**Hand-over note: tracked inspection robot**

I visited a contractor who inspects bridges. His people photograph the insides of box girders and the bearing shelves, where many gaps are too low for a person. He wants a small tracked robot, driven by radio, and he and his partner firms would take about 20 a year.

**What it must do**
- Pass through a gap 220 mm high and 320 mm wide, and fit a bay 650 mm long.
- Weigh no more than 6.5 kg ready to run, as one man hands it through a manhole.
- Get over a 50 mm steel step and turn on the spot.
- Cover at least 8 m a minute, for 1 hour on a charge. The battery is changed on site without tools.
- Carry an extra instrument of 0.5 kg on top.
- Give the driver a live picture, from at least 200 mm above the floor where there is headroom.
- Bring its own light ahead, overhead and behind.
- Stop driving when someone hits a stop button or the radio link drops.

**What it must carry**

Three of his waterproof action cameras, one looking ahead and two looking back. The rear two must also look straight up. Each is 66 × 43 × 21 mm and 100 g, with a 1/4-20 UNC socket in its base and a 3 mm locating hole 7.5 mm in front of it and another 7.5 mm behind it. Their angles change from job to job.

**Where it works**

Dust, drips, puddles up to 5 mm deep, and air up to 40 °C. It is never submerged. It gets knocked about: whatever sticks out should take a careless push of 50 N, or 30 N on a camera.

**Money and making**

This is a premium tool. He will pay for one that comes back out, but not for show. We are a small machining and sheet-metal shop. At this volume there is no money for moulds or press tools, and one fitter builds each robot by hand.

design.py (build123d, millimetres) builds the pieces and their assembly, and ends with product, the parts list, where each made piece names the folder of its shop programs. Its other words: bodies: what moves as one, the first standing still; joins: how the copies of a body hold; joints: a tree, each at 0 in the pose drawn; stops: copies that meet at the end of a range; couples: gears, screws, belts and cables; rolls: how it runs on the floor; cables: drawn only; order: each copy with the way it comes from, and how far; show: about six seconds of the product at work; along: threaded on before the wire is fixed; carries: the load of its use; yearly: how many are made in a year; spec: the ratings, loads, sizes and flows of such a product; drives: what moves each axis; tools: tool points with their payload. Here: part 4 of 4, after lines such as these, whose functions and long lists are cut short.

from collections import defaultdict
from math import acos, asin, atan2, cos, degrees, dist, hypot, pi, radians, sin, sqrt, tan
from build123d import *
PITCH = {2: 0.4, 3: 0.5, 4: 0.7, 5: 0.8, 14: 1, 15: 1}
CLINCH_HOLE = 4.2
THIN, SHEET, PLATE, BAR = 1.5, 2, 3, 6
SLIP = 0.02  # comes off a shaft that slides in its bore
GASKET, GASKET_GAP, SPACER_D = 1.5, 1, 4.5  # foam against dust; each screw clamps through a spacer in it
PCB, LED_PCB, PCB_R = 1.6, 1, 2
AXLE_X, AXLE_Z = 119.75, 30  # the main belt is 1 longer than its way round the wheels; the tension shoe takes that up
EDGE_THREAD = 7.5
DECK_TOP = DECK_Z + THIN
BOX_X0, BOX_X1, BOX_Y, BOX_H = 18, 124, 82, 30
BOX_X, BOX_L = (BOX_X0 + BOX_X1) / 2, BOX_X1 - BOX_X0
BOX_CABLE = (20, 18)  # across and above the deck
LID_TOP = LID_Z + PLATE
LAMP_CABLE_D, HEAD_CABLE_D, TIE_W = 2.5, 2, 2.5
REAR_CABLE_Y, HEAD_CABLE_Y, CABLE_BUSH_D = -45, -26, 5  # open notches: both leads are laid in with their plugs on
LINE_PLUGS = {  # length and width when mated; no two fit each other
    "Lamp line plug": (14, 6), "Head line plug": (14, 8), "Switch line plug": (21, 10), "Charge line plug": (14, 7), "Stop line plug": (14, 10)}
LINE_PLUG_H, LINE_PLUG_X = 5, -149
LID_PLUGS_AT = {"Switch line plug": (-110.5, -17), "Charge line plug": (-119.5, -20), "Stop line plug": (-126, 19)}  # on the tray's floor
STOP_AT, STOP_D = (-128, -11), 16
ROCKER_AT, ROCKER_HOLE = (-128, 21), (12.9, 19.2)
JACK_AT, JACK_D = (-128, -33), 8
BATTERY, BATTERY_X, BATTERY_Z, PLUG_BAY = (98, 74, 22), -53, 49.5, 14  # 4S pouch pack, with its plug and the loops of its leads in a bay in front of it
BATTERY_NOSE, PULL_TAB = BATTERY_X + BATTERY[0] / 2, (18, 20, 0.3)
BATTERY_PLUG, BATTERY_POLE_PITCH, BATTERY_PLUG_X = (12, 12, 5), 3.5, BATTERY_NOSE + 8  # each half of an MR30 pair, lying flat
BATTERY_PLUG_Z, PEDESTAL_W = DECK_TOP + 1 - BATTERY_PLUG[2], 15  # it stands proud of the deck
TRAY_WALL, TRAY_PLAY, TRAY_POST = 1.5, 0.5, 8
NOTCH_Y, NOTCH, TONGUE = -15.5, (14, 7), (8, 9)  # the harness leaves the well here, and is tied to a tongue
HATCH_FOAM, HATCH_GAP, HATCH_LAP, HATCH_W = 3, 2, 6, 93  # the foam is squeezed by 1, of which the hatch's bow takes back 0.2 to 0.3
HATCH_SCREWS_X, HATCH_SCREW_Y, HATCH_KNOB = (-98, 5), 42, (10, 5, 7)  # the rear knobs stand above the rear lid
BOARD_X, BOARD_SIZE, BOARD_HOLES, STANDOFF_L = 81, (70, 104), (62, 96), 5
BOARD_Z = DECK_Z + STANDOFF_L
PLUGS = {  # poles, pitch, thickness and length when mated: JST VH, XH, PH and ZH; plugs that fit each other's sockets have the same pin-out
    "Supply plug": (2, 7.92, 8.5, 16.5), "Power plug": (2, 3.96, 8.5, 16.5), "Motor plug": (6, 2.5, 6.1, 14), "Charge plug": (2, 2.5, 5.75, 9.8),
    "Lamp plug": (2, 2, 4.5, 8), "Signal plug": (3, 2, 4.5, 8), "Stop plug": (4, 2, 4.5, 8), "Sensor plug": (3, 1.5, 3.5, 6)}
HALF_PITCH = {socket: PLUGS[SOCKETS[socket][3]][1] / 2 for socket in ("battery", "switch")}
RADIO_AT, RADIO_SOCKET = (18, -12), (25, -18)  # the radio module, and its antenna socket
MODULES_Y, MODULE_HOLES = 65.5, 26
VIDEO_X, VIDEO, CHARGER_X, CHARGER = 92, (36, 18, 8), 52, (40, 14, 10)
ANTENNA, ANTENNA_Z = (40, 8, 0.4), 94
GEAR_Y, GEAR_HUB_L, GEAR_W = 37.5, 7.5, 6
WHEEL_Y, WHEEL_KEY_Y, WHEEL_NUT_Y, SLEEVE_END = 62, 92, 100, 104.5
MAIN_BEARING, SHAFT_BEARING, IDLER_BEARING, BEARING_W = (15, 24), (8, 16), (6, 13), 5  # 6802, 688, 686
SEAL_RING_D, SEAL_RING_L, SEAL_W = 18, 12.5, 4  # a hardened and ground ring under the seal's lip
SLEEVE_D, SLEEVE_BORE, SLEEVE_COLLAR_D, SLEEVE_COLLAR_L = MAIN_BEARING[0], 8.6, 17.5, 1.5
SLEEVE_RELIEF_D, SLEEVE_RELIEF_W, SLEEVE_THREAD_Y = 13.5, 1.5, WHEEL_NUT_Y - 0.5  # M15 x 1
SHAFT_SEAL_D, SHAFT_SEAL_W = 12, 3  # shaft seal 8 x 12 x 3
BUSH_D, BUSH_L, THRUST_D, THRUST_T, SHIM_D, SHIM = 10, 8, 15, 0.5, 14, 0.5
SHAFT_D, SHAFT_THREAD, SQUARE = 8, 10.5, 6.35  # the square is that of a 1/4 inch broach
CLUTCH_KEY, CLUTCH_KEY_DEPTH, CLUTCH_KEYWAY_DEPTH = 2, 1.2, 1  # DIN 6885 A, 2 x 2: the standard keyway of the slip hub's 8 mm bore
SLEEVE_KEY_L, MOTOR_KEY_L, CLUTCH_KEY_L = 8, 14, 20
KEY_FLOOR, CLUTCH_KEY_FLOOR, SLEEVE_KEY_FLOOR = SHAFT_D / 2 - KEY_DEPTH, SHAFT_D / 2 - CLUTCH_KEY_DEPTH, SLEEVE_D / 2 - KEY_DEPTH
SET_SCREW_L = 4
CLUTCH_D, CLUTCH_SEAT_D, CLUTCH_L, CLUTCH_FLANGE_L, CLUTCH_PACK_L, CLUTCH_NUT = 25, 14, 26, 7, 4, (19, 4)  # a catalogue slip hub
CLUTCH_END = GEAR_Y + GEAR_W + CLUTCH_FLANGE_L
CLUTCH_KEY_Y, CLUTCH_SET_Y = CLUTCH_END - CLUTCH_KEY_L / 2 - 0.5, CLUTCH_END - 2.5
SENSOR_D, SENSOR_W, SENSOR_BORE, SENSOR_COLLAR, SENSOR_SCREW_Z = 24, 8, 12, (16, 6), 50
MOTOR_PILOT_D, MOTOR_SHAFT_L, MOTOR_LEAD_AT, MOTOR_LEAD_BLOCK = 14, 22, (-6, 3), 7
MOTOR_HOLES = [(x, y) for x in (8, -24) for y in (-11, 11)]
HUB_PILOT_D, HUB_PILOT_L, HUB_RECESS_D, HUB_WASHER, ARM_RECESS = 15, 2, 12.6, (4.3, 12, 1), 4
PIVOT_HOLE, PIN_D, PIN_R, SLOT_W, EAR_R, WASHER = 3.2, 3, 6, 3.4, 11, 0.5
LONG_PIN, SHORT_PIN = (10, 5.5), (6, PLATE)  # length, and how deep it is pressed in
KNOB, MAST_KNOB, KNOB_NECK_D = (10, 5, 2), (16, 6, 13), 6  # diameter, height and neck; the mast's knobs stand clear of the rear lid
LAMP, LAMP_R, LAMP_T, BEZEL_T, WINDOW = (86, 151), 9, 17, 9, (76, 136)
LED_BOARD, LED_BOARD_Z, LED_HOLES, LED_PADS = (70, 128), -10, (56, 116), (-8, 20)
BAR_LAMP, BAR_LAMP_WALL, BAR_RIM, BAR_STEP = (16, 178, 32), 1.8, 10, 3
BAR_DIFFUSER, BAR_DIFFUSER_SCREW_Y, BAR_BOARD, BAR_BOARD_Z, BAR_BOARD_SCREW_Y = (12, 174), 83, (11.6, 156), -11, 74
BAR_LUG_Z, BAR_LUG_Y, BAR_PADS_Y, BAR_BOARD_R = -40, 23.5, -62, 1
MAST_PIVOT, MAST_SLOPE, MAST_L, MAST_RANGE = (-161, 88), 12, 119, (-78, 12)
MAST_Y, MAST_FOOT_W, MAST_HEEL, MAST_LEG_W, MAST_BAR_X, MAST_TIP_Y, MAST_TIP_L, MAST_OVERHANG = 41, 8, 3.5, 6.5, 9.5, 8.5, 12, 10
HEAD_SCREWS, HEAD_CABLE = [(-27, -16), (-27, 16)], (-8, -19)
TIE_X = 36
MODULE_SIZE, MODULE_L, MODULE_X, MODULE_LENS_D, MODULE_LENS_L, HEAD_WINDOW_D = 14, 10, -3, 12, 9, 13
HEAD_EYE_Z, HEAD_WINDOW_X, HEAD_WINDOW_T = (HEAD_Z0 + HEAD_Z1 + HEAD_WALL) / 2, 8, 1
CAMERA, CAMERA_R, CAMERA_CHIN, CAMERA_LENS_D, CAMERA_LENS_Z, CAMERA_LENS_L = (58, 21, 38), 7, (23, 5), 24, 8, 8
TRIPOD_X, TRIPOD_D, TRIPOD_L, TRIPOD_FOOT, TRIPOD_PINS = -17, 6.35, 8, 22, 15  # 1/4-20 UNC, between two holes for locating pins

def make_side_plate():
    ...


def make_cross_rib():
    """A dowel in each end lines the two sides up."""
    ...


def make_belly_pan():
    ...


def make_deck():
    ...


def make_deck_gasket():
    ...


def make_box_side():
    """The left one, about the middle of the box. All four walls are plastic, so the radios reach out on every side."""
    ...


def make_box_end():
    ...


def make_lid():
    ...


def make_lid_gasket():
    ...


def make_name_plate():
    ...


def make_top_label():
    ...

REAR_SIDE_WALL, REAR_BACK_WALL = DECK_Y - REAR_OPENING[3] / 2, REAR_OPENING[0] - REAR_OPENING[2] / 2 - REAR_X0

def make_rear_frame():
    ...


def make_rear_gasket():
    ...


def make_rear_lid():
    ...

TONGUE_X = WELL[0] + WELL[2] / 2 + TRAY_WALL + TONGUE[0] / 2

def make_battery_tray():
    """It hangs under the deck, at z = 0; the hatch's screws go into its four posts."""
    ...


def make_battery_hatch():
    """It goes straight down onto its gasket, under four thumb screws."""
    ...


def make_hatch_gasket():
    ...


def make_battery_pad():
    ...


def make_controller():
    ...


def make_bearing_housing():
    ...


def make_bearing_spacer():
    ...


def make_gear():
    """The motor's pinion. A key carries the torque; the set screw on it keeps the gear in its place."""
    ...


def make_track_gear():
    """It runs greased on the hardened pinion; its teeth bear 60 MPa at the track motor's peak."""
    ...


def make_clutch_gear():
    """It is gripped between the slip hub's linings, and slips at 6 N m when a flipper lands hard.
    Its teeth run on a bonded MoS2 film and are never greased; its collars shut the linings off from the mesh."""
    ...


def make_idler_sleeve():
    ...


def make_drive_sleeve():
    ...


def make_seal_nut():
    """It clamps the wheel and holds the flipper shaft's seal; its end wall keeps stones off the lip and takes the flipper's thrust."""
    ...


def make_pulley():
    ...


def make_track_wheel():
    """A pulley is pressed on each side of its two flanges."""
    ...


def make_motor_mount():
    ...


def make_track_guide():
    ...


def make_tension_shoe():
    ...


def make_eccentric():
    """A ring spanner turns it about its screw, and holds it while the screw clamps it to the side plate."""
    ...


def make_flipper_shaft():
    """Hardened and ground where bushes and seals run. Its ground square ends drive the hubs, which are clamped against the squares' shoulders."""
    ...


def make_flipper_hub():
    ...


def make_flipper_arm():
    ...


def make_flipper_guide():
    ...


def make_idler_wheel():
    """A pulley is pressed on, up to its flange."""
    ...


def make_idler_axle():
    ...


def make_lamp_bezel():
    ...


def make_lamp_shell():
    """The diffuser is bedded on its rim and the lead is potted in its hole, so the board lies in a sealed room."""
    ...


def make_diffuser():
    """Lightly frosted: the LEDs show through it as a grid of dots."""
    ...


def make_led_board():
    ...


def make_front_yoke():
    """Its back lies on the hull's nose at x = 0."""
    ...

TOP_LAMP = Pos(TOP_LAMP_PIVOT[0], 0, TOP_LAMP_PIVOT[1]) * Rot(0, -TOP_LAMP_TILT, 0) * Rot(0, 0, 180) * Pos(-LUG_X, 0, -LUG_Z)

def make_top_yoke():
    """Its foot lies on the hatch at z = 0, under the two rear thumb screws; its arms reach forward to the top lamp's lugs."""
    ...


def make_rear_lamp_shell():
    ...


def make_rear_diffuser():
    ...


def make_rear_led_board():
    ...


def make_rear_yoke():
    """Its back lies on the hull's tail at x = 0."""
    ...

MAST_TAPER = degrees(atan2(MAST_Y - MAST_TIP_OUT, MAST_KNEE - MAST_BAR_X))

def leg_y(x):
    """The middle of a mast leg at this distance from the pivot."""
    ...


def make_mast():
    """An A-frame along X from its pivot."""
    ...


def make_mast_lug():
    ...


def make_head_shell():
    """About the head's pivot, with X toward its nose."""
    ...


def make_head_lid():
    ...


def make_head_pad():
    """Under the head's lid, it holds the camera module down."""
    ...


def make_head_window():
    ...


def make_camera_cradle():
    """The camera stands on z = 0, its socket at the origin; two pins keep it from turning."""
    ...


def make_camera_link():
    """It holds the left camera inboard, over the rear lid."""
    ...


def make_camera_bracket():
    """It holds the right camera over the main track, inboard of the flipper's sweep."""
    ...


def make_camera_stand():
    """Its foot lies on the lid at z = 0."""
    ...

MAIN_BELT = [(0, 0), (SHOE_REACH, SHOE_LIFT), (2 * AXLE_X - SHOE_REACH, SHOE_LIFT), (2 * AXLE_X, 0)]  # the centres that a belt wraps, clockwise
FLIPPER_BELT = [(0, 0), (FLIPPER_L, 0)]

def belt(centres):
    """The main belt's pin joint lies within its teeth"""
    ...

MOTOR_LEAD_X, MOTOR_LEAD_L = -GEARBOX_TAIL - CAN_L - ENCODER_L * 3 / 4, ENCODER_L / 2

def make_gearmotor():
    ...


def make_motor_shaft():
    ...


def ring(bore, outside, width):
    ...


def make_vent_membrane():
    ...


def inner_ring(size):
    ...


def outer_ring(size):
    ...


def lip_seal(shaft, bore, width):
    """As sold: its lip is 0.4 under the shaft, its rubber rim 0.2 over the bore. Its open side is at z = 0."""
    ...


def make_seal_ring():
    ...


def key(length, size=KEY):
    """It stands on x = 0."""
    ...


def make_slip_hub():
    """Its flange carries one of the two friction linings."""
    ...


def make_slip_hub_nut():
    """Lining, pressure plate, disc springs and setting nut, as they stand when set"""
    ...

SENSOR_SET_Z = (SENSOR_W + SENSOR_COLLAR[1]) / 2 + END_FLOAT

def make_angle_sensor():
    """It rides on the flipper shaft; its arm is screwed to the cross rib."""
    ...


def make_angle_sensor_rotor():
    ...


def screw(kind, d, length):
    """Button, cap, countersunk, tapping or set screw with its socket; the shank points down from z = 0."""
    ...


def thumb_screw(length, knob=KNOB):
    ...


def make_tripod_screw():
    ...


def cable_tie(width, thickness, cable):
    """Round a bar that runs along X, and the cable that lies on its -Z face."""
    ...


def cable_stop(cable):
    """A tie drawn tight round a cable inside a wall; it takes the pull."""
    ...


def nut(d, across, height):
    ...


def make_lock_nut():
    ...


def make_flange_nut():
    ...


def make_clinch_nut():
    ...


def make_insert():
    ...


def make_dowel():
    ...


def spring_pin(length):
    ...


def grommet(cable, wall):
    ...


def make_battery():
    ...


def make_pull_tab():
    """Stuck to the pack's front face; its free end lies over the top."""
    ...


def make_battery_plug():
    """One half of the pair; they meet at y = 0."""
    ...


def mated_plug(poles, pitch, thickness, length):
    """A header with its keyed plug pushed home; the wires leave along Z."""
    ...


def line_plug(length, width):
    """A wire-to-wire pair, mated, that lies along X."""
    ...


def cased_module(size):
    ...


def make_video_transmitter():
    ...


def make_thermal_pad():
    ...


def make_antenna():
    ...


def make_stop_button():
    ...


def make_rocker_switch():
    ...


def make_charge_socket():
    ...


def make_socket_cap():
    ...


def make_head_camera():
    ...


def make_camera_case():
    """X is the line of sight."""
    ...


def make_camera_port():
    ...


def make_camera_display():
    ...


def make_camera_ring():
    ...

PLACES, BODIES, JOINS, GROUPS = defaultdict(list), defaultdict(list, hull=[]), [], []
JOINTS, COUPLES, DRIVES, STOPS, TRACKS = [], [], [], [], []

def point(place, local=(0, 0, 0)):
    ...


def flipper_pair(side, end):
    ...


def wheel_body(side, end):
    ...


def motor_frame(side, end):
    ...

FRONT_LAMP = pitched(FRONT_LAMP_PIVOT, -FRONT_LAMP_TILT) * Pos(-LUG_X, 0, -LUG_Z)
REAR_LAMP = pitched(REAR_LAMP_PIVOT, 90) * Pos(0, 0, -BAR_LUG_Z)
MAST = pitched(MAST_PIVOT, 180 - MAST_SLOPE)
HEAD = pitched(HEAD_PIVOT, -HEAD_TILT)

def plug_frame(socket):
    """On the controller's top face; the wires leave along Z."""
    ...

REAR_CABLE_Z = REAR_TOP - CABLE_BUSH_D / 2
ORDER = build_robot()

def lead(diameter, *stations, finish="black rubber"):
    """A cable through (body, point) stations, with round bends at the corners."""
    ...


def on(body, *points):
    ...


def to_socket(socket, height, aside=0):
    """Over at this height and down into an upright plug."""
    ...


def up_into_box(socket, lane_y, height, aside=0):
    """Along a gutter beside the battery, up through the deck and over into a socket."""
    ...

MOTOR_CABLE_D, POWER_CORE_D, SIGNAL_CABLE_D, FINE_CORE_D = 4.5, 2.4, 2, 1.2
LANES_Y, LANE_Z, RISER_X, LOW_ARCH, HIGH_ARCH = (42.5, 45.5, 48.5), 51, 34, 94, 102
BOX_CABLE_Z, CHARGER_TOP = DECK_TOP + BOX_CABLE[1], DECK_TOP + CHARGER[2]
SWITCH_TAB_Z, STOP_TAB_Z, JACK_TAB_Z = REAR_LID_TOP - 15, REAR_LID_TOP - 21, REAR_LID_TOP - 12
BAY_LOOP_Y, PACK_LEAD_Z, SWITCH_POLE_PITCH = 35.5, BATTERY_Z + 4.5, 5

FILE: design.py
FLOOR_Z, LID_LOOP_Y, JACK_LOOP_Y = BATTERY_Z + LINE_PLUG_H / 2, 37, -44.5  # the loops let the rear lid rise 70 before it is unplugged


def motor_lead(side, end):
    x, y, z = point(motor_frame(side, end), (MOTOR_LEAD_X, *MOTOR_LEAD_AT))
    joint = wheel_body(side, end) if end > 0 else flipper_pair(side, end)
    mouth = point(plug_frame(joint), (0, 0, PLUGS["Motor plug"][3]))
    foot = (29, side * 43, z) if end > 0 else (26, y, z)
    return lead(MOTOR_CABLE_D, *on("hull", (x + MOTOR_LEAD_L / 2, y, z), foot, (mouth[0] - 3.5 * MOTOR_CABLE_D, *mouth[1:]), mouth), finish="grey rubber")


def battery_core(diameter, pole, riser, onward, finish):
    """A loop from the pack to its plug, and one from the socket through the well's front wall and up into the box; the pack comes out still plugged in."""
    x, z, half = BATTERY_PLUG_X + pole * BATTERY_POLE_PITCH, BATTERY_PLUG_Z + BATTERY_PLUG[2] / 2, BATTERY_PLUG[1]
    pack_y, notch_y, low = -NOTCH_Y - pole * BATTERY_POLE_PITCH, NOTCH_Y - pole * (TONGUE[1] - diameter) / 2, BATTERY_Z + POWER_CORE_D / 2
    return [lead(diameter, *on("hull", (BATTERY_NOSE, pack_y, PACK_LEAD_Z), (x, pack_y, PACK_LEAD_Z), (x, BAY_LOOP_Y, PACK_LEAD_Z), (x, BAY_LOOP_Y, z), (x, half, z)), finish=finish),
            lead(diameter, *on("hull", (x, -half, z), (x, -BAY_LOOP_Y, z), (x, -BAY_LOOP_Y, low), (x, notch_y, low), (TONGUE_X + TONGUE[0], notch_y, low),
                               (*riser, low), (*riser, onward[0][1][2])), *onward, finish=finish)]


def lid_lead(diameter, plug, lid_side, hull_side, way_in, aside=0, finish="black rubber"):
    """From a terminal on the rear lid round a loop to its plug, which it enters along +y (1) or -y (-1), and on from there to the box."""
    (x, y), half, lane_y = LID_PLUGS_AT[plug], LINE_PLUGS[plug][0] / 2, hull_side[0][1][1]
    x += aside
    return [lead(diameter, *on("hull", *lid_side, (x, lid_side[-1][1], FLOOR_Z), (x, y - way_in * half, FLOOR_Z)), finish=finish),
            lead(diameter, *on("hull", (x, y + way_in * half, FLOOR_Z), (x, lane_y, LANE_Z)), *hull_side, finish=finish)]


def switch_core(pole, lane_y):
    """From a flag terminal on the rocker."""
    y, aside = ROCKER_AT[1] - pole * 3.5, -pole * SWITCH_POLE_PITCH / 2
    x = LID_PLUGS_AT["Switch line plug"][0] + aside
    return lid_lead(POWER_CORE_D, "Switch line plug", [(ROCKER_AT[0], y, SWITCH_TAB_Z), (x, y, SWITCH_TAB_Z), (x, -LID_LOOP_Y, SWITCH_TAB_Z)],
                    up_into_box("switch", lane_y, HIGH_ARCH, pole * HALF_PITCH["switch"]), 1, aside, "red rubber")


def to_charger(along, height):
    return on("hull", (CHARGER_X + along, MODULES_Y, height), (CHARGER_X + along, MODULES_Y, CHARGER_TOP))


def into_lamp(frame, body, pads, board_z, depth):
    return on(body, point(frame, (*pads, board_z)), point(frame, (*pads, -depth - 10)))


def line_plug_end(y, end):
    return (LINE_PLUG_X + end * LINE_PLUGS["Lamp line plug"][0] / 2, y, REAR_CABLE_Z)


def on_leg(x, lift=0):
    return ("mast", point(MAST, (x, -leg_y(x), -BAR / 2 - HEAD_CABLE_D / 2 - 0.05 - lift)))


# Rails, all from the 14.8 V battery through the controller's 10 A fuse and the 12 A main switch, on AWG 16 cores; 9.7 A with all four motors stalled:
#   motor rail 14.8 V, 8.6 A peak, through a 16 A relay whose 5 V coil runs through the stop button; the processor drops it when
#   the radio link is lost or it finds the rail dead, so that releasing the button starts nothing;
#   lamp rail 14.8 V, 0.7 A, behind a 1.5 A fuse; 5 V, 1 A from a short-proof converter behind a 1 A fuse; 3.3 V, 0.3 A from a regulator.
# Each motor: a DRV8871 bridge, pulsed to 12 V at most and limited to 2.4 A (tracks) or 1.9 A (flippers), which give its peak torque;
#   its lead has two AWG 22 cores, and four AWG 28 for 3.3 V and both channels of its Hall encoder.
# Each flipper shaft: an absolute angle sensor on 3.3 V, three cores to an analogue input.
# Each lamp: a low-side transistor and a two-core lead. Head camera and video transmitter: 5 V and the video line, three cores.
#   Head and rear lamp unplug under the rear lid. The control radio's antenna hangs on a coaxial lead.
# Charging: socket, charger, 3 A fuse, battery. The charger blocks the way back, and reads the pack's thermistor on a core of its own.
# Stop button and charge socket: two cores each. They and the main switch have a service loop and a plug of their own under the rear lid.
# On the controller, battery, switch, stop button, lamps, video and angle sensors each have a plug that fits no socket of the others.
# The action cameras run on their own cells.
CABLES = [
    *[motor_lead(side, end) for side in (-1, 1) for end in (-1, 1)],
    *battery_core(POWER_CORE_D, 1, (36, -6), to_socket("battery", HIGH_ARCH, HALF_PITCH["battery"]), "black rubber"),  # battery minus
    *battery_core(POWER_CORE_D, 0, (33, -2), to_socket("battery", HIGH_ARCH, -HALF_PITCH["battery"]), "red rubber"),  # battery plus
    *battery_core(FINE_CORE_D, -1, (29, 2), to_charger(-6, LOW_ARCH - 4), "white rubber"),  # thermistor
    *switch_core(-1, LANES_Y[0]), *switch_core(1, LANES_Y[1]),  # main switch
    *lid_lead(LAMP_CABLE_D, "Charge line plug", [(JACK_AT[0], JACK_AT[1] - 3.25, JACK_TAB_Z), (JACK_AT[0], JACK_LOOP_Y, JACK_TAB_Z)],
              on("hull", (RISER_X, LANES_Y[2], LANE_Z), (RISER_X, LANES_Y[2], LOW_ARCH)) + to_charger(-15, LOW_ARCH), 1),  # charge socket
    lead(LAMP_CABLE_D, *to_charger(15, LOW_ARCH + 5)[::-1], *to_socket("charge", LOW_ARCH + 5)),  # charger
    *lid_lead(LAMP_CABLE_D, "Stop line plug", [(STOP_AT[0] + STOP_D / 2 - 1, STOP_AT[1], STOP_TAB_Z), (-112.5, STOP_AT[1], STOP_TAB_Z), (-112.5, LID_LOOP_Y, STOP_TAB_Z)],
              up_into_box("stop", -LANES_Y[0], LOW_ARCH), -1, finish="yellow rubber"),  # stop button
    lead(SIGNAL_CABLE_D, *on("hull", (AXLE_X, 0, AXLE_Z + SENSOR_D / 2), (AXLE_X, 0, LOW_ARCH - 2)), *to_socket("front angle", LOW_ARCH - 2)),  # front angle sensor
    lead(SIGNAL_CABLE_D, *on("hull", (SENSOR_D / 2 - AXLE_X, 0, AXLE_Z), (96, 0, AXLE_Z), (96, 0, 58), (AXLE_X, -4, 62), (AXLE_X, -4, LOW_ARCH - 2)),
         *to_socket("rear angle", LOW_ARCH - 2)),  # rear angle sensor
    lead(SIGNAL_CABLE_D, *on("hull", (78, MODULES_Y, DECK_TOP + VIDEO[2]), (78, MODULES_Y, LOW_ARCH - 2)), *to_socket("video", LOW_ARCH - 2)),  # video transmitter
    lead(FINE_CORE_D, *on("hull", (86, SHEET + ANTENNA[2] - BOX_Y, ANTENNA_Z), (86, -70, ANTENNA_Z), (BOARD_X + RADIO_SOCKET[0], RADIO_SOCKET[1], 88),
                          (BOARD_X + RADIO_SOCKET[0], RADIO_SOCKET[1], BOARD_Z + PCB)), finish="grey rubber"),  # antenna
    lead(LAMP_CABLE_D, *into_lamp(FRONT_LAMP, "front lamp", LED_PADS, LED_BOARD_Z, LAMP_T + 4),
         *on("hull", (158, BOX_CABLE[0], 72), (138, BOX_CABLE[0], BOX_CABLE_Z), (115, BOX_CABLE[0], BOX_CABLE_Z)), *to_socket("front lamp", LOW_ARCH + 3)),  # front lamp
    lead(LAMP_CABLE_D, *into_lamp(TOP_LAMP, "hull", LED_PADS, LED_BOARD_Z, LAMP_T),
         *on("hull", (-55, -BOX_CABLE[0], 80), (-55, 25, 80), (-15, 25, 80), (-6, -BOX_CABLE[0], 80), (10, -BOX_CABLE[0], BOX_CABLE_Z), (30, -BOX_CABLE[0], BOX_CABLE_Z),
             (42, -BOX_CABLE[0], LOW_ARCH)), *to_socket("top lamp", LOW_ARCH)),  # top lamp, with a loop that lets it be laid aside
    lead(LAMP_CABLE_D, *into_lamp(REAR_LAMP, "rear lamp", (0, BAR_PADS_Y), BAR_BOARD_Z, BAR_LAMP[2] - 2),
         *on("hull", (-190, -58, 42), (-176, -50, 48), (-176, REAR_CABLE_Y, REAR_CABLE_Z), line_plug_end(REAR_CABLE_Y, -1))),  # rear lamp
    lead(LAMP_CABLE_D, *on("hull", line_plug_end(REAR_CABLE_Y, 1), (-135, REAR_CABLE_Y - 1, REAR_CABLE_Z), (-120, -LANES_Y[2], LANE_Z)),
         *up_into_box("rear lamp", -LANES_Y[2], LOW_ARCH)),
    lead(HEAD_CABLE_D, *on("head", *[point(HEAD, (HEAD_CABLE[0], y, z)) for y, z in ((-MODULE_SIZE / 2, HEAD_EYE_Z), (HEAD_CABLE[1], HEAD_EYE_Z), (HEAD_CABLE[1], 4))]),
         ("mast", point(MAST, (MAST_L - 12, -30, -4))), on_leg(MAST_L - 40), on_leg(TIE_X - 10), ("mast", point(MAST, (TIE_X - 10, -14, -4))),
         *on("hull", (-195, -14, REAR_CABLE_Z), (-178, HEAD_CABLE_Y, REAR_CABLE_Z), line_plug_end(HEAD_CABLE_Y, -1))),  # head camera
    lead(HEAD_CABLE_D, *on("hull", line_plug_end(HEAD_CABLE_Y, 1), (-135.5, HEAD_CABLE_Y, REAR_CABLE_Z), (-135, HEAD_CABLE_Y, 62), (-134, -LANES_Y[1], 60), (-124, -LANES_Y[1], LANE_Z)),
         *up_into_box("head", -LANES_Y[1], LOW_ARCH)),
]


def copies(piece, shape):
    return [place * shape for place in PLACES[piece]]


if __name__ == "__main__":
    assembly = Compound(children=[
        *copies("Side plate", make_side_plate()),  # Side plate
        *copies("Cross rib", make_cross_rib()),  # Cross rib
        *copies("Belly pan", make_belly_pan()),  # Belly pan
        *copies("Deck", make_deck()),  # Deck
        *copies("Deck gasket", make_deck_gasket()),  # Deck gasket
        *copies("Box side", make_box_side()),  # Box side
        *copies("Box end", make_box_end()),  # Box end
        *copies("Lid", make_lid()),  # Lid
        *copies("Lid gasket", make_lid_gasket()),  # Lid gasket
        *copies("Name plate", make_name_plate()),  # Name plate
        *copies("Top label", make_top_label()),  # Top label
        *copies("Rear frame", make_rear_frame()),  # Rear frame
        *copies("Rear gasket", make_rear_gasket()),  # Rear gasket
        *copies("Rear lid", make_rear_lid()),  # Rear lid
        *copies("Battery tray", make_battery_tray()),  # Battery tray
        *copies("Battery hatch", make_battery_hatch()),  # Battery hatch
        *copies("Hatch gasket", make_hatch_gasket()),  # Hatch gasket
        *copies("Battery pad", make_battery_pad()),  # Battery pad
        *copies("Controller", make_controller()),  # Controller
        *copies("Bearing housing", make_bearing_housing()),  # Bearing housing
        *copies("Bearing spacer", make_bearing_spacer()),  # Bearing spacer
        *copies("Gear", make_gear()),  # Gear
        *copies("Track gear", make_track_gear()),  # Track gear
        *copies("Clutch gear", make_clutch_gear()),  # Clutch gear
        *copies("Idler sleeve", make_idler_sleeve()),  # Idler sleeve
        *copies("Drive sleeve", make_drive_sleeve()),  # Drive sleeve
        *copies("Track wheel", make_track_wheel()),  # Track wheel
        *copies("Seal nut", make_seal_nut()),  # Seal nut
        *copies("Pulley", make_pulley()),  # Pulley
        *copies("Motor mount", make_motor_mount()),  # Motor mount
        *copies("Track guide", make_track_guide()),  # Track guide
        *copies("Tension shoe", make_tension_shoe()),  # Tension shoe
        *copies("Eccentric", make_eccentric()),  # Eccentric
        *copies("Flipper shaft", make_flipper_shaft()),  # Flipper shaft
        *copies("Flipper hub", make_flipper_hub()),  # Flipper hub
        *copies("Flipper arm", make_flipper_arm()),  # Flipper arm
        *copies("Flipper guide", make_flipper_guide()),  # Flipper guide
        *copies("Idler wheel", make_idler_wheel()),  # Idler wheel
        *copies("Idler axle", make_idler_axle()),  # Idler axle
        *copies("Lamp bezel", make_lamp_bezel()),  # Lamp bezel
        *copies("Lamp shell", make_lamp_shell()),  # Lamp shell
        *copies("Diffuser", make_diffuser()),  # Diffuser
        *copies("LED board", make_led_board()),  # LED board
        *copies("Front yoke", make_front_yoke()),  # Front yoke
        *copies("Top yoke", make_top_yoke()),  # Top yoke
        *copies("Rear lamp shell", make_rear_lamp_shell()),  # Rear lamp shell
        *copies("Rear diffuser", make_rear_diffuser()),  # Rear diffuser
        *copies("Rear LED board", make_rear_led_board()),  # Rear LED board
        *copies("Rear yoke", make_rear_yoke()),  # Rear yoke
        *copies("Mast", make_mast()),  # Mast
        *copies("Mast lug", make_mast_lug()),  # Mast lug
        *copies("Head shell", make_head_shell()),  # Head shell
        *copies("Head lid", make_head_lid()),  # Head lid
        *copies("Head pad", make_head_pad()),  # Head pad
        *copies("Head window", make_head_window()),  # Head window
        *copies("Camera cradle", make_camera_cradle()),  # Camera cradle
        *copies("Camera link", make_camera_link()),  # Camera link
        *copies("Camera bracket", make_camera_bracket()),  # Camera bracket
        *copies("Camera stand", make_camera_stand()),  # Camera stand
        *copies("Main belt", belt(MAIN_BELT)),  # Main belt
        *copies("Flipper belt", belt(FLIPPER_BELT)),  # Flipper belt
        *copies("Track motor", make_gearmotor()),  # Track motor
        *copies("Track motor shaft", make_motor_shaft()),  # Track motor shaft
        *copies("Flipper motor", make_gearmotor()),  # Flipper motor
        *copies("Flipper motor shaft", make_motor_shaft()),  # Flipper motor shaft
        *copies("Slip hub", make_slip_hub()),  # Slip hub
        *copies("Slip hub nut", make_slip_hub_nut()),  # Slip hub nut
        *copies("Angle sensor", make_angle_sensor()),  # Angle sensor
        *copies("Angle sensor rotor", make_angle_sensor_rotor()),  # Angle sensor rotor
        *copies("Sleeve bearing inner", inner_ring(MAIN_BEARING)),  # Sleeve bearing inner
        *copies("Sleeve bearing outer", outer_ring(MAIN_BEARING)),  # Sleeve bearing outer
        *copies("Shaft bearing inner", inner_ring(SHAFT_BEARING)),  # Shaft bearing inner
        *copies("Shaft bearing outer", outer_ring(SHAFT_BEARING)),  # Shaft bearing outer
        *copies("Idler bearing inner", inner_ring(IDLER_BEARING)),  # Idler bearing inner
        *copies("Idler bearing outer", outer_ring(IDLER_BEARING)),  # Idler bearing outer
        *copies("Bush", ring(SHAFT_D + SLIP, BUSH_D, BUSH_L)),  # Bush
        *copies("Shim", ring(SHAFT_D, SHIM_D, SHIM)),  # Shim
        *copies("Thrust washer", ring(SHAFT_D + 0.1, THRUST_D, THRUST_T)),  # Thrust washer
        *copies("Seal ring", make_seal_ring()),  # Seal ring
        *copies("Lip seal", lip_seal(SEAL_RING_D, MAIN_BEARING[1], SEAL_W)),  # Lip seal
        *copies("Shaft seal", lip_seal(SHAFT_D, SHAFT_SEAL_D, SHAFT_SEAL_W)),  # Shaft seal
        *copies("Key", key(SLEEVE_KEY_L)),  # Key
        *copies("Clutch key", key(CLUTCH_KEY_L, CLUTCH_KEY)),  # Clutch key
        *copies("Dowel", make_dowel()),  # Dowel
        *copies("Battery", make_battery()),  # Battery
        *copies("Pull tab", make_pull_tab()),  # Pull tab
        *copies("Battery plug", make_battery_plug()),  # Battery plug
        *copies("Charger", cased_module(CHARGER)),  # Charger
        *copies("Video transmitter", make_video_transmitter()),  # Video transmitter
        *copies("Thermal pad", make_thermal_pad()),  # Thermal pad
        *copies("Antenna", make_antenna()),  # Antenna
        *copies("Supply plug", mated_plug(*PLUGS["Supply plug"])),  # Supply plug
        *copies("Power plug", mated_plug(*PLUGS["Power plug"])),  # Power plug
        *copies("Motor plug", mated_plug(*PLUGS["Motor plug"])),  # Motor plug
        *copies("Charge plug", mated_plug(*PLUGS["Charge plug"])),  # Charge plug
        *copies("Lamp plug", mated_plug(*PLUGS["Lamp plug"])),  # Lamp plug
        *copies("Signal plug", mated_plug(*PLUGS["Signal plug"])),  # Signal plug
        *copies("Stop plug", mated_plug(*PLUGS["Stop plug"])),  # Stop plug
        *copies("Sensor plug", mated_plug(*PLUGS["Sensor plug"])),  # Sensor plug
        *copies("Lamp line plug", line_plug(*LINE_PLUGS["Lamp line plug"])),  # Lamp line plug
        *copies("Head line plug", line_plug(*LINE_PLUGS["Head line plug"])),  # Head line plug
        *copies("Switch line plug", line_plug(*LINE_PLUGS["Switch line plug"])),  # Switch line plug
        *copies("Charge line plug", line_plug(*LINE_PLUGS["Charge line plug"])),  # Charge line plug
        *copies("Stop line plug", line_plug(*LINE_PLUGS["Stop line plug"])),  # Stop line plug
        *copies("Stop button", make_stop_button()),  # Stop button
        *copies("Stop button nut", nut(STOP_D, 19, 3)),  # Stop button nut
        *copies("Main switch", make_rocker_switch()),  # Main switch
        *copies("Charge socket", make_charge_socket()),  # Charge socket
        *copies("Socket cap", make_socket_cap()),  # Socket cap
        *copies("Socket nut", nut(JACK_D, 13, 4)),  # Socket nut
        *copies("Cable tie", cable_tie(MAST_LEG_W * cos(radians(MAST_TAPER)), BAR, HEAD_CABLE_D)),  # Cable tie
        *copies("Harness tie", cable_tie(TONGUE[1], TRAY_WALL, POWER_CORE_D)),  # Harness tie
        *copies("Lamp cable tie", cable_stop(LAMP_CABLE_D)),  # Lamp cable tie
        *copies("Head cable tie", cable_stop(HEAD_CABLE_D)),  # Head cable tie
        *copies("Lamp grommet", grommet(LAMP_CABLE_D, SHEET)),  # Lamp grommet
        *copies("Head grommet", ring(HEAD_CABLE_D, CABLE_BUSH_D - 2 * SLIP, REAR_BACK_WALL)),  # Head grommet
        *copies("Cable bush", ring(LAMP_CABLE_D, CABLE_BUSH_D - 2 * SLIP, REAR_BACK_WALL)),  # Cable bush
        *copies("Vent membrane", make_vent_membrane()),  # Vent membrane
        *copies("Head camera", make_head_camera()),  # Head camera
        *copies("Camera case", make_camera_case()),  # Camera case
        *copies("Camera port", make_camera_port()),  # Camera port
        *copies("Camera display", make_camera_display()),  # Camera display
        *copies("Camera ring", make_camera_ring()),  # Camera ring
        *copies("Tripod screw", make_tripod_screw()),  # Tripod screw
        *copies("Thumb screw M3x8", thumb_screw(8)),  # Thumb screw M3x8
        *copies("Thumb screw M3x12", thumb_screw(12)),  # Thumb screw M3x12
        *copies("Mast knob", thumb_screw(12, MAST_KNOB)),  # Mast knob
        *copies("Hatch knob", thumb_screw(12, HATCH_KNOB)),  # Hatch knob
        *copies("Hinge screw", screw("ISO7380", 3, 12)),  # Hinge screw
        *copies("Screw M3x6", screw("ISO7380", 3, 6)),  # Screw M3x6
        *copies("Screw M3x8", screw("ISO7380", 3, 8)),  # Screw M3x8
        *copies("Screw M3x10", screw("ISO7380", 3, 10)),  # Screw M3x10
        *copies("Screw M3x12", screw("ISO7380", 3, 12)),  # Screw M3x12
        *copies("Screw M3x14", screw("ISO7380", 3, 14)),  # Screw M3x14
        *copies("Screw M3x18", screw("ISO7380", 3, 18)),  # Screw M3x18
        *copies("Screw M3x30", screw("ISO7380", 3, 30)),  # Screw M3x30
        *copies("Screw M4x10", screw("ISO7380", 4, 10)),  # Screw M4x10
        *copies("Screw M4x16", screw("ISO7380", 4, 16)),  # Screw M4x16
        *copies("Screw M4x40", screw("ISO7380", 4, 40)),  # Screw M4x40
        *copies("Countersunk screw", screw("ISO10642", 3, 8)),  # Countersunk screw
        *copies("Draw screw", screw("ISO4762", 3, 16)),  # Draw screw
        *copies("Set screw M3x4", screw("ISO4026", 3, SET_SCREW_L)),  # Set screw M3x4
        *copies("Set screw M4x4", screw("ISO4026", 4, SET_SCREW_L)),  # Set screw M4x4
        *copies("Tapping screw 2.2x6.5", screw("TAPPING", 2.2, 6.5)),  # Tapping screw 2.2x6.5
        *copies("Tapping screw 2.2x9.5", screw("TAPPING", 2.2, 9.5)),  # Tapping screw 2.2x9.5
        *copies("Tapping screw 2.2x13", screw("TAPPING", 2.2, 13)),  # Tapping screw 2.2x13
        *copies("Tapping screw 2.9x16", screw("TAPPING", 2.9, 16)),  # Tapping screw 2.9x16
        *copies("Washer M3", ring(3.2, 7, 0.5)),  # Washer M3
        *copies("Washer M4", ring(*HUB_WASHER)),  # Washer M4
        *copies("Friction washer", ring(3.2, 7, WASHER)),  # Friction washer
        *copies("Wave washer", ring(3.2, 7, WASHER)),  # Wave washer
        *copies("Gasket spacer", ring(3.2, SPACER_D, GASKET_GAP)),  # Gasket spacer
        *copies("Hatch spacer", ring(3.2, SPACER_D, HATCH_GAP)),  # Hatch spacer
        *copies("Lock nut M3", make_lock_nut()),  # Lock nut M3
        *copies("Flange nut", make_flange_nut()),  # Flange nut
        *copies("Clinch nut", make_clinch_nut()),  # Clinch nut

        *copies("Standoff", ring(3, CLINCH_HOLE, STANDOFF_L)),  # Standoff
        *copies("Insert", make_insert()),  # Insert
        *copies("Stop pin 3x10", spring_pin(LONG_PIN[0])),  # Stop pin 3x10
        *copies("Stop pin 3x6", spring_pin(SHORT_PIN[0])),  # Stop pin 3x6
    ])

BLACK, GREEN, STEEL = "#1b1d1b anodised", "#74a06c paint", "stainless steel"
ACTION_CAMERA = "action camera in waterproof case, with its own cell and radio"
TRACK_MOTOR, FLIPPER_MOTOR = (f"worm gear motor 12 V 18 W {ratio}:1 with Hall encoder" for ratio in (100, 600))
SLIP_HUB = "friction torque limiter 25 x 26, bore 8 with keyway 2 x 1 to DIN 6885, set to 6 N m"
ANGLE_SENSOR = "hollow-shaft absolute Hall angle sensor 360 deg, bore 8, 3.3 V 0.03 W"
PATCH = "with nylon locking patch, 0.08 N m"


def thread(d, start, end, male=False, pitch=None):
    return {"male": male, "d": d, "pitch": pitch or PITCH[d], "from": list(start), "to": list(end)}


MOTOR_THREADS = [thread(3, (x, y, 0), (x, y, -EDGE_THREAD)) for x, y in MOTOR_HOLES]
MODULE_THREADS = [thread(3, (e * MODULE_HOLES / 2, 0, 0), (e * MODULE_HOLES / 2, 0, 6)) for e in (-1, 1)]
SLEEVE_THREAD, NUT_THREAD = [[thread(SLEEVE_D, (0, 0, start), (0, 0, SLEEVE_END), male)] for start, male in ((SLEEVE_THREAD_Y, True), (WHEEL_NUT_Y, False))]
MADE = {
    "Side plate": {"material": "aluminium 6061-T6", "finish": BLACK},
    "Cross rib": {"material": "aluminium 6061-T6", "finish": BLACK},
    "Belly pan": {"material": "aluminium 5052-H32", "finish": BLACK},
    "Deck": {"material": "aluminium 5052-H32", "finish": BLACK},
    "Deck gasket": {"material": "foam", "finish": "black foam"},
    "Box side": {"material": "PA12", "finish": "black plastic"},
    "Box end": {"material": "ABS", "finish": "black plastic"},
    "Lid": {"material": "phenolic laminate", "finish": "#4f7647 plastic"},  # lets the radio through
    "Lid gasket": {"material": "foam", "finish": "black foam"},
    "Name plate": {"material": "PC", "finish": "white plastic"},
    "Top label": {"material": "PC", "finish": "white plastic"},
    "Rear frame": {"material": "aluminium 6061-T6", "finish": BLACK},
    "Rear gasket": {"material": "foam", "finish": "black foam"},
    "Rear lid": {"material": "aluminium 5052-H32", "finish": GREEN},
    "Battery tray": {"material": "PA12", "finish": "dark grey plastic"},
    "Battery hatch": {"material": "aluminium 5052-H32", "finish": BLACK},
    "Hatch gasket": {"material": "foam", "finish": "black foam"},
    "Battery pad": {"material": "foam", "finish": "black foam"},
    "Controller": {"material": "FR4", "finish": "green plastic"},
    "Bearing housing": {"material": "aluminium 6061-T6", "finish": BLACK},
    "Bearing spacer": {"material": "aluminium 6061-T6", "finish": "aluminium"},
    "Gear": {"material": "steel C45", "finish": "blackened steel"},
    "Track gear": {"material": "aluminium 7075-T6", "finish": "#3a382f hard anodised"},
    "Clutch gear": {"material": "steel C45", "finish": "blackened steel"},
    "Idler sleeve": {"material": "aluminium 7075-T6", "finish": BLACK, "threads": SLEEVE_THREAD},
    "Drive sleeve": {"material": "aluminium 7075-T6", "finish": BLACK, "threads": SLEEVE_THREAD},
    "Track wheel": {"material": "aluminium 6061-T6", "finish": "#3a382f hard anodised"},
    "Pulley": {"material": "aluminium 6061-T6", "finish": "#3a382f hard anodised"},
    "Motor mount": {"material": "aluminium 6061-T6", "finish": "aluminium"},
    "Track guide": {"material": "HDPE", "finish": "black plastic"},
    "Tension shoe": {"material": "HDPE", "finish": "black plastic"},
    "Eccentric": {"material": "aluminium 6061-T6", "finish": BLACK},
    "Flipper shaft": {"material": "stainless steel 420", "finish": STEEL},
    "Flipper hub": {"material": "aluminium 7075-T6", "finish": BLACK},
    "Flipper arm": {"material": "aluminium 6061-T6", "finish": BLACK},
    "Flipper guide": {"material": "HDPE", "finish": "black plastic"},
    "Idler wheel": {"material": "aluminium 6061-T6", "finish": BLACK},
    "Idler axle": {"material": "stainless steel 303", "finish": STEEL},
    "Lamp bezel": {"material": "PA12", "finish": "black plastic"},
    "Lamp shell": {"material": "PA12", "finish": "black plastic"},
    "Diffuser": {"material": "acrylic", "finish": "#f3eed6 plastic"},
    "LED board": {"material": "FR4", "finish": "white plastic"},
    "Front yoke": {"material": "aluminium 5052-H32", "finish": BLACK},
    "Rear lamp shell": {"material": "PA12", "finish": "black plastic"},
    "Rear diffuser": {"material": "acrylic", "finish": "#f3eed6 plastic"},
    "Rear LED board": {"material": "FR4", "finish": "white plastic"},
    "Rear yoke": {"material": "aluminium 5052-H32", "finish": BLACK},
    "Mast": {"material": "aluminium 6061-T6", "finish": GREEN},
    "Mast lug": {"material": "aluminium 6061-T6", "finish": BLACK},
    "Head shell": {"material": "PA12", "finish": "black plastic"},
    "Head lid": {"material": "PA12", "finish": "#8d8565 plastic"},
    "Head pad": {"material": "foam", "finish": "black foam"},
    "Head window": {"material": "acrylic", "finish": "clear"},
    "Camera cradle": {"material": "aluminium 5052-H32", "finish": GREEN},
    "Camera link": {"material": "aluminium 6061-T6", "finish": GREEN},
    "Camera bracket": {"material": "aluminium 6061-T6", "finish": GREEN},
    "Camera stand": {"material": "aluminium 5052-H32", "finish": GREEN},
    "Seal nut": {"material": "stainless steel 303", "finish": STEEL, "threads": NUT_THREAD},
    "Top yoke": {"material": "aluminium 5052-H32", "finish": BLACK},
}
BOUGHT = {
    "Main belt": {"bought": "polyurethane toothed belt HTD 640-5M-24 with guide rib, ribbed tread and pin joint", "finish": "black rubber", "material": "TPU"},
    "Flipper belt": {"bought": "toothed belt HTD 305-5M-24 with guide rib and ribbed tread", "finish": "black rubber", "material": "rubber"},
    "Track motor": {"bought": TRACK_MOTOR, "finish": "zinc steel", "grams": 185, "threads": MOTOR_THREADS},
    "Track motor shaft": {"bought": TRACK_MOTOR, "finish": "steel", "material": "steel", "grams": 16},
    "Flipper motor": {"bought": FLIPPER_MOTOR, "finish": "zinc steel", "grams": 185, "threads": MOTOR_THREADS},
    "Flipper motor shaft": {"bought": FLIPPER_MOTOR, "finish": "steel", "material": "steel", "grams": 16},
    "Slip hub": {"bought": SLIP_HUB, "finish": "blackened steel", "material": "steel",
                 "threads": [thread(CLUTCH_SEAT_D, (0, 0, CLUTCH_END - CLUTCH_L), (0, 0, GEAR_Y), True), thread(3, (CLUTCH_D / 2, 0, CLUTCH_SET_Y), (CLUTCH_KEY_FLOOR + CLUTCH_KEY, 0, CLUTCH_SET_Y))]},
    "Slip hub nut": {"bought": SLIP_HUB, "finish": "blackened steel", "material": "steel", "threads": [thread(CLUTCH_SEAT_D, (0, 0, CLUTCH_PACK_L), (0, 0, CLUTCH_PACK_L + CLUTCH_NUT[1]))]},
    "Angle sensor": {"bought": ANGLE_SENSOR, "finish": "black plastic", "material": "PBT-GF30"},
    "Angle sensor rotor": {"bought": ANGLE_SENSOR, "finish": "aluminium", "material": "aluminium 6061-T6",
                           "threads": [thread(4, (SENSOR_COLLAR[0] / 2, 0, SENSOR_SET_Z), (SHAFT_D / 2, 0, SENSOR_SET_Z))]},
    "Sleeve bearing inner": {"bought": "BEARING 6802"},
    "Sleeve bearing outer": {"bought": "BEARING 6802"},
    "Shaft bearing inner": {"bought": "BEARING 688"},
    "Shaft bearing outer": {"bought": "BEARING 688"},
    "Idler bearing inner": {"bought": "BEARING 686"},
    "Idler bearing outer": {"bought": "BEARING 686"},
    "Bush": {"bought": "plain bush 8x10x8, sintered bronze", "finish": "bronze", "material": "sintered bronze"},
    "Shim": {"bought": "shim ring DIN 988 8x14x0.5", "finish": "steel", "material": "steel"},
    "Thrust washer": {"bought": "polymer thrust washer 8x15x0.5", "finish": "dark grey plastic", "material": "acetal (POM)"},
    "Seal ring": {"bought": "inner ring LR 15x18x12.5, hardened and ground", "finish": "steel", "material": "bearing steel 100Cr6"},
    "Lip seal": {"bought": "shaft seal 18x24x4 NBR", "finish": "black rubber", "material": "rubber NBR"},
    "Shaft seal": {"bought": "shaft seal 8x12x3 NBR", "finish": "black rubber", "material": "rubber NBR"},
    "Key": {"bought": "parallel key DIN 6885 A 3x3x8", "finish": "steel", "material": "steel C45"},
    "Clutch key": {"bought": "parallel key DIN 6885 A 2x2x20", "finish": "steel", "material": "steel C45"},
    "Dowel": {"bought": "ISO2338 2.5x8"},
    "Battery": {"bought": "lithium-ion battery pack 14.8 V 4.4 Ah with protection and thermistor", "finish": "blue plastic", "grams": 340},
    "Pull tab": {"bought": "self-adhesive pull tab, 20 wide", "finish": "red plastic", "material": "PET", "flexible": True},
    "Battery plug": {"bought": "keyed three-pole connector MR30, 15 A", "finish": "yellow plastic", "grams": 1.5},
    "Charger": {"bought": "charger module for 4 lithium-ion cells, 18 to 26 V in, 16.8 V 2 A out, with thermistor input and reverse blocking", "finish": "aluminium", "grams": 12, "threads": MODULE_THREADS},
    "Video transmitter": {"bought": "video transmitter 5.8 GHz 5 V 1 W with antenna", "finish": "aluminium", "grams": 12, "threads": MODULE_THREADS},
    "Thermal pad": {"bought": "self-adhesive soft silicone thermal gap pad 12x12x4.5, 3 W/mK, insulating", "finish": "grey rubber", "material": "silicone"},
    "Antenna": {"bought": "self-adhesive antenna 2.4 GHz with U.FL lead", "finish": "black plastic", "grams": 1},
    **{piece: {"bought": f"header and plug JST {series}, {PLUGS[piece][0]} poles", "finish": "white plastic", "material": "PA6"}
       for piece, series in zip(PLUGS, ("VH 10 A, B2P3 in a three-way housing", "VH 10 A", "XH 3 A, side entry", "XH 3 A", "PH 2 A", "PH 2 A", "PH 2 A", "ZH 1 A"))},
    "Lamp line plug": {"bought": "keyed wire-to-wire connector 2 A, 2 poles", "finish": "white plastic", "material": "PA6"},
    "Head line plug": {"bought": "keyed wire-to-wire connector 2 A, 3 poles", "finish": "white plastic", "material": "PA6"},
    "Switch line plug": {"bought": "keyed wire-to-wire connector XT30, 15 A, 2 poles", "finish": "yellow plastic", "grams": 2},
    "Charge line plug": {"bought": "keyed wire-to-wire connector 3 A, pitch 2.5, 2 poles", "finish": "black plastic", "material": "PA6"},
    "Stop line plug": {"bought": "keyed wire-to-wire connector 2 A, 4 poles", "finish": "white plastic", "material": "PA6"},
    "Stop button": {"bought": "emergency stop button 16 mm, 1 NC, 30 V 3 A", "finish": "#d8321e plastic", "grams": 11, "threads": [thread(STOP_D, (0, 0, 0), (0, 0, -9), True, 1)]},
    "Stop button nut": {"bought": "panel nut M16x1", "finish": "black plastic", "grams": 1, "threads": [thread(STOP_D, (0, 0, 0), (0, 0, 3), pitch=1)]},
    "Main switch": {"bought": "sealed rocker switch 19 x 13, IP65, 24 V 12 A", "finish": "black plastic", "grams": 5},
    "Charge socket": {"bought": "JACK 5.5x2.1"},
    "Socket cap": {"bought": "rubber dust cap for a DC socket", "finish": "black rubber", "material": "rubber"},
    "Socket nut": {"bought": "ISO4035 M8x1"},
    "Cable tie": {"bought": "cable tie 2.5", "finish": "black plastic", "material": "PA6", "flexible": True},
    "Harness tie": {"bought": "cable tie 2.5", "finish": "black plastic", "material": "PA6", "flexible": True},
    "Lamp cable tie": {"bought": "cable tie 2.5", "finish": "black plastic", "material": "PA6"},
    "Head cable tie": {"bought": "cable tie 2.5", "finish": "black plastic", "material": "PA6"},
    "Lamp grommet": {"bought": "slit cable grommet 2.5 x 8 x 2", "finish": "black rubber", "material": "rubber"},
    "Head grommet": {"bought": "slit rubber cable bush 2 x 5 x 6", "finish": "black rubber", "material": "rubber"},
    "Cable bush": {"bought": "slit rubber cable bush 2.5 x 5 x 6", "finish": "black rubber", "material": "rubber"},
    "Vent membrane": {"bought": "self-adhesive membrane vent, ePTFE on a polyester backing, 10 across, IP67", "finish": "white plastic", "material": "PET"},
    "Head camera": {"bought": "camera module 14 x 14, 5 V 0.6 W, with wide-angle lens", "finish": "black plastic", "grams": 4},
    "Camera case": {"bought": ACTION_CAMERA, "finish": "#f4f0dc plastic", "grams": 96, "threads": [thread(TRIPOD_D, (TRIPOD_X, 0, -CAMERA[2] / 2), (TRIPOD_X, 0, 6.5 - CAMERA[2] / 2), pitch=1.27)]},
    "Camera port": {"bought": ACTION_CAMERA, "finish": "#6f6850 plastic", "grams": 3},
    "Camera display": {"bought": ACTION_CAMERA, "finish": "#1e2a20 plastic", "grams": 1},
    "Camera ring": {"bought": ACTION_CAMERA, "finish": "black plastic", "grams": 0.1},
    "Tripod screw": {"bought": "camera screw 1/4-20 UNC x 8", "finish": STEEL, "material": "stainless steel 304", "threads": [thread(TRIPOD_D, (0, 0, 0), (0, 0, -TRIPOD_L), True, 1.27)]},
    "Thumb screw M3x8": {"bought": f"knurled thumb screw M3x8 {PATCH}", "finish": "black plastic", "material": "steel", "grams": 2, "threads": [thread(3, (0, 0, 0), (0, 0, -8), True)]},
    "Thumb screw M3x12": {"bought": f"knurled thumb screw M3x12 {PATCH}", "finish": "black plastic", "material": "steel", "grams": 2, "threads": [thread(3, (0, 0, 0), (0, 0, -12), True)]},
    "Mast knob": {"bought": f"long-necked knurled thumb screw M3x12 {PATCH}", "finish": "black plastic", "material": "steel", "grams": 5, "threads": [thread(3, (0, 0, 0), (0, 0, -12), True)]},
    "Hatch knob": {"bought": f"high knurled thumb screw M3x12 {PATCH}", "finish": "black plastic", "material": "steel", "grams": 3, "threads": [thread(3, (0, 0, 0), (0, 0, -12), True)]},
    "Hinge screw": {"bought": f"button head screw M3x12 {PATCH}", "finish": STEEL, "material": "stainless steel 304", "threads": [thread(3, (0, 0, 0), (0, 0, -12), True)]},
    **{f"Screw {size}": {"bought": f"ISO7380 {size}", "finish": STEEL} for size in ("M3x6", "M3x8", "M3x10", "M3x12", "M3x14", "M3x18", "M4x10")},
    **{f"Screw {size}": {"bought": f"ISO7380 {size}", "finish": "blackened steel"} for size in ("M3x30", "M4x16", "M4x40")},
    "Countersunk screw": {"bought": "ISO10642 M3x8", "finish": STEEL},
    "Draw screw": {"bought": "ISO4762 M3x16", "finish": "blackened steel"},
    "Set screw M3x4": {"bought": "ISO4026 M3x4"},
    "Set screw M4x4": {"bought": "ISO4026 M4x4"},
    "Tapping screw 2.2x6.5": {"bought": "TAPPING 2.2x6.5"},
    "Tapping screw 2.2x9.5": {"bought": "TAPPING 2.2x9.5"},
    "Tapping screw 2.2x13": {"bought": "TAPPING 2.2x13"},
    "Tapping screw 2.9x16": {"bought": "TAPPING 2.9x16"},
    "Washer M3": {"bought": "ISO7089 M3"},
    "Washer M4": {"bought": "large washer ISO 7093 4.3x12x1", "finish": STEEL, "material": "stainless steel 304"},
    "Friction washer": {"bought": "NYLON M3"},
    "Wave washer": {"bought": "DIN137 M3"},
    "Gasket spacer": {"bought": "spacer washer 3.2x4.5x1", "finish": "brass", "material": "brass C360"},
    "Hatch spacer": {"bought": "spacer 3.2x4.5x2", "finish": "brass", "material": "brass C360"},
    "Lock nut M3": {"bought": "ISO10511 M3"},
    "Flange nut": {"bought": "flange nut DIN 6923 M5", "finish": "blackened steel", "material": "steel", "threads": [thread(5, (0, 0, 0), (0, 0, 5))]},
    "Clinch nut": {"bought": "CLINCH M3"},
    "Standoff": {"bought": "STANDOFF M3x5"},
    "Insert": {"bought": "INSERT M3x5"},
    **{f"Stop pin {size}": {"bought": f"spring pin ISO 8752 {size}", "finish": STEEL, "material": "stainless spring steel 301"} for size in ("3x10", "3x6")},
}

product = {
    "name": "Tracked infrastructure inspection robot",
    "yearly": 20,
    "pieces": {**{name: {"folder": name.lower().replace(" ", "_"), **entry} for name, entry in MADE.items()}, **BOUGHT},
    "bodies": dict(BODIES),
    "joins": JOINS,
    "joints": JOINTS,
    "stops": STOPS,
    "couples": COUPLES,
    "drives": DRIVES,
    "rolls": {"along": [1, 0, 0], "wheels": TRACKS},
    "tools": [{"on": "Lid-1", "at": [BOX_X, 0, LID_TOP], "payload_kg": 0.5}],  # an added instrument
    "carries": [{"on": ["Lid-1"], "newtons": 5}],
    "cables": CABLES,
    "order": ORDER,
    "show": [
        {"light": True, "seconds": 0.5},
        {"move": {"mast": -60, "head": 60, "front lamp": -25, "front camera": -25}, "seconds": 1.2},
        {"move": {"roll": 200, "front flippers": 45, "rear flippers": 45}, "seconds": 1.5},
        {"move": {"front flippers": 165, "rear flippers": 170}, "seconds": 2.3},
        {"move": {"roll": 0, "front flippers": 0, "rear flippers": 0}, "seconds": 3},
    ],
    "spec": {"grams": 5000, "volts": 14.8, "watts": 60, "run_hours": 1},
}
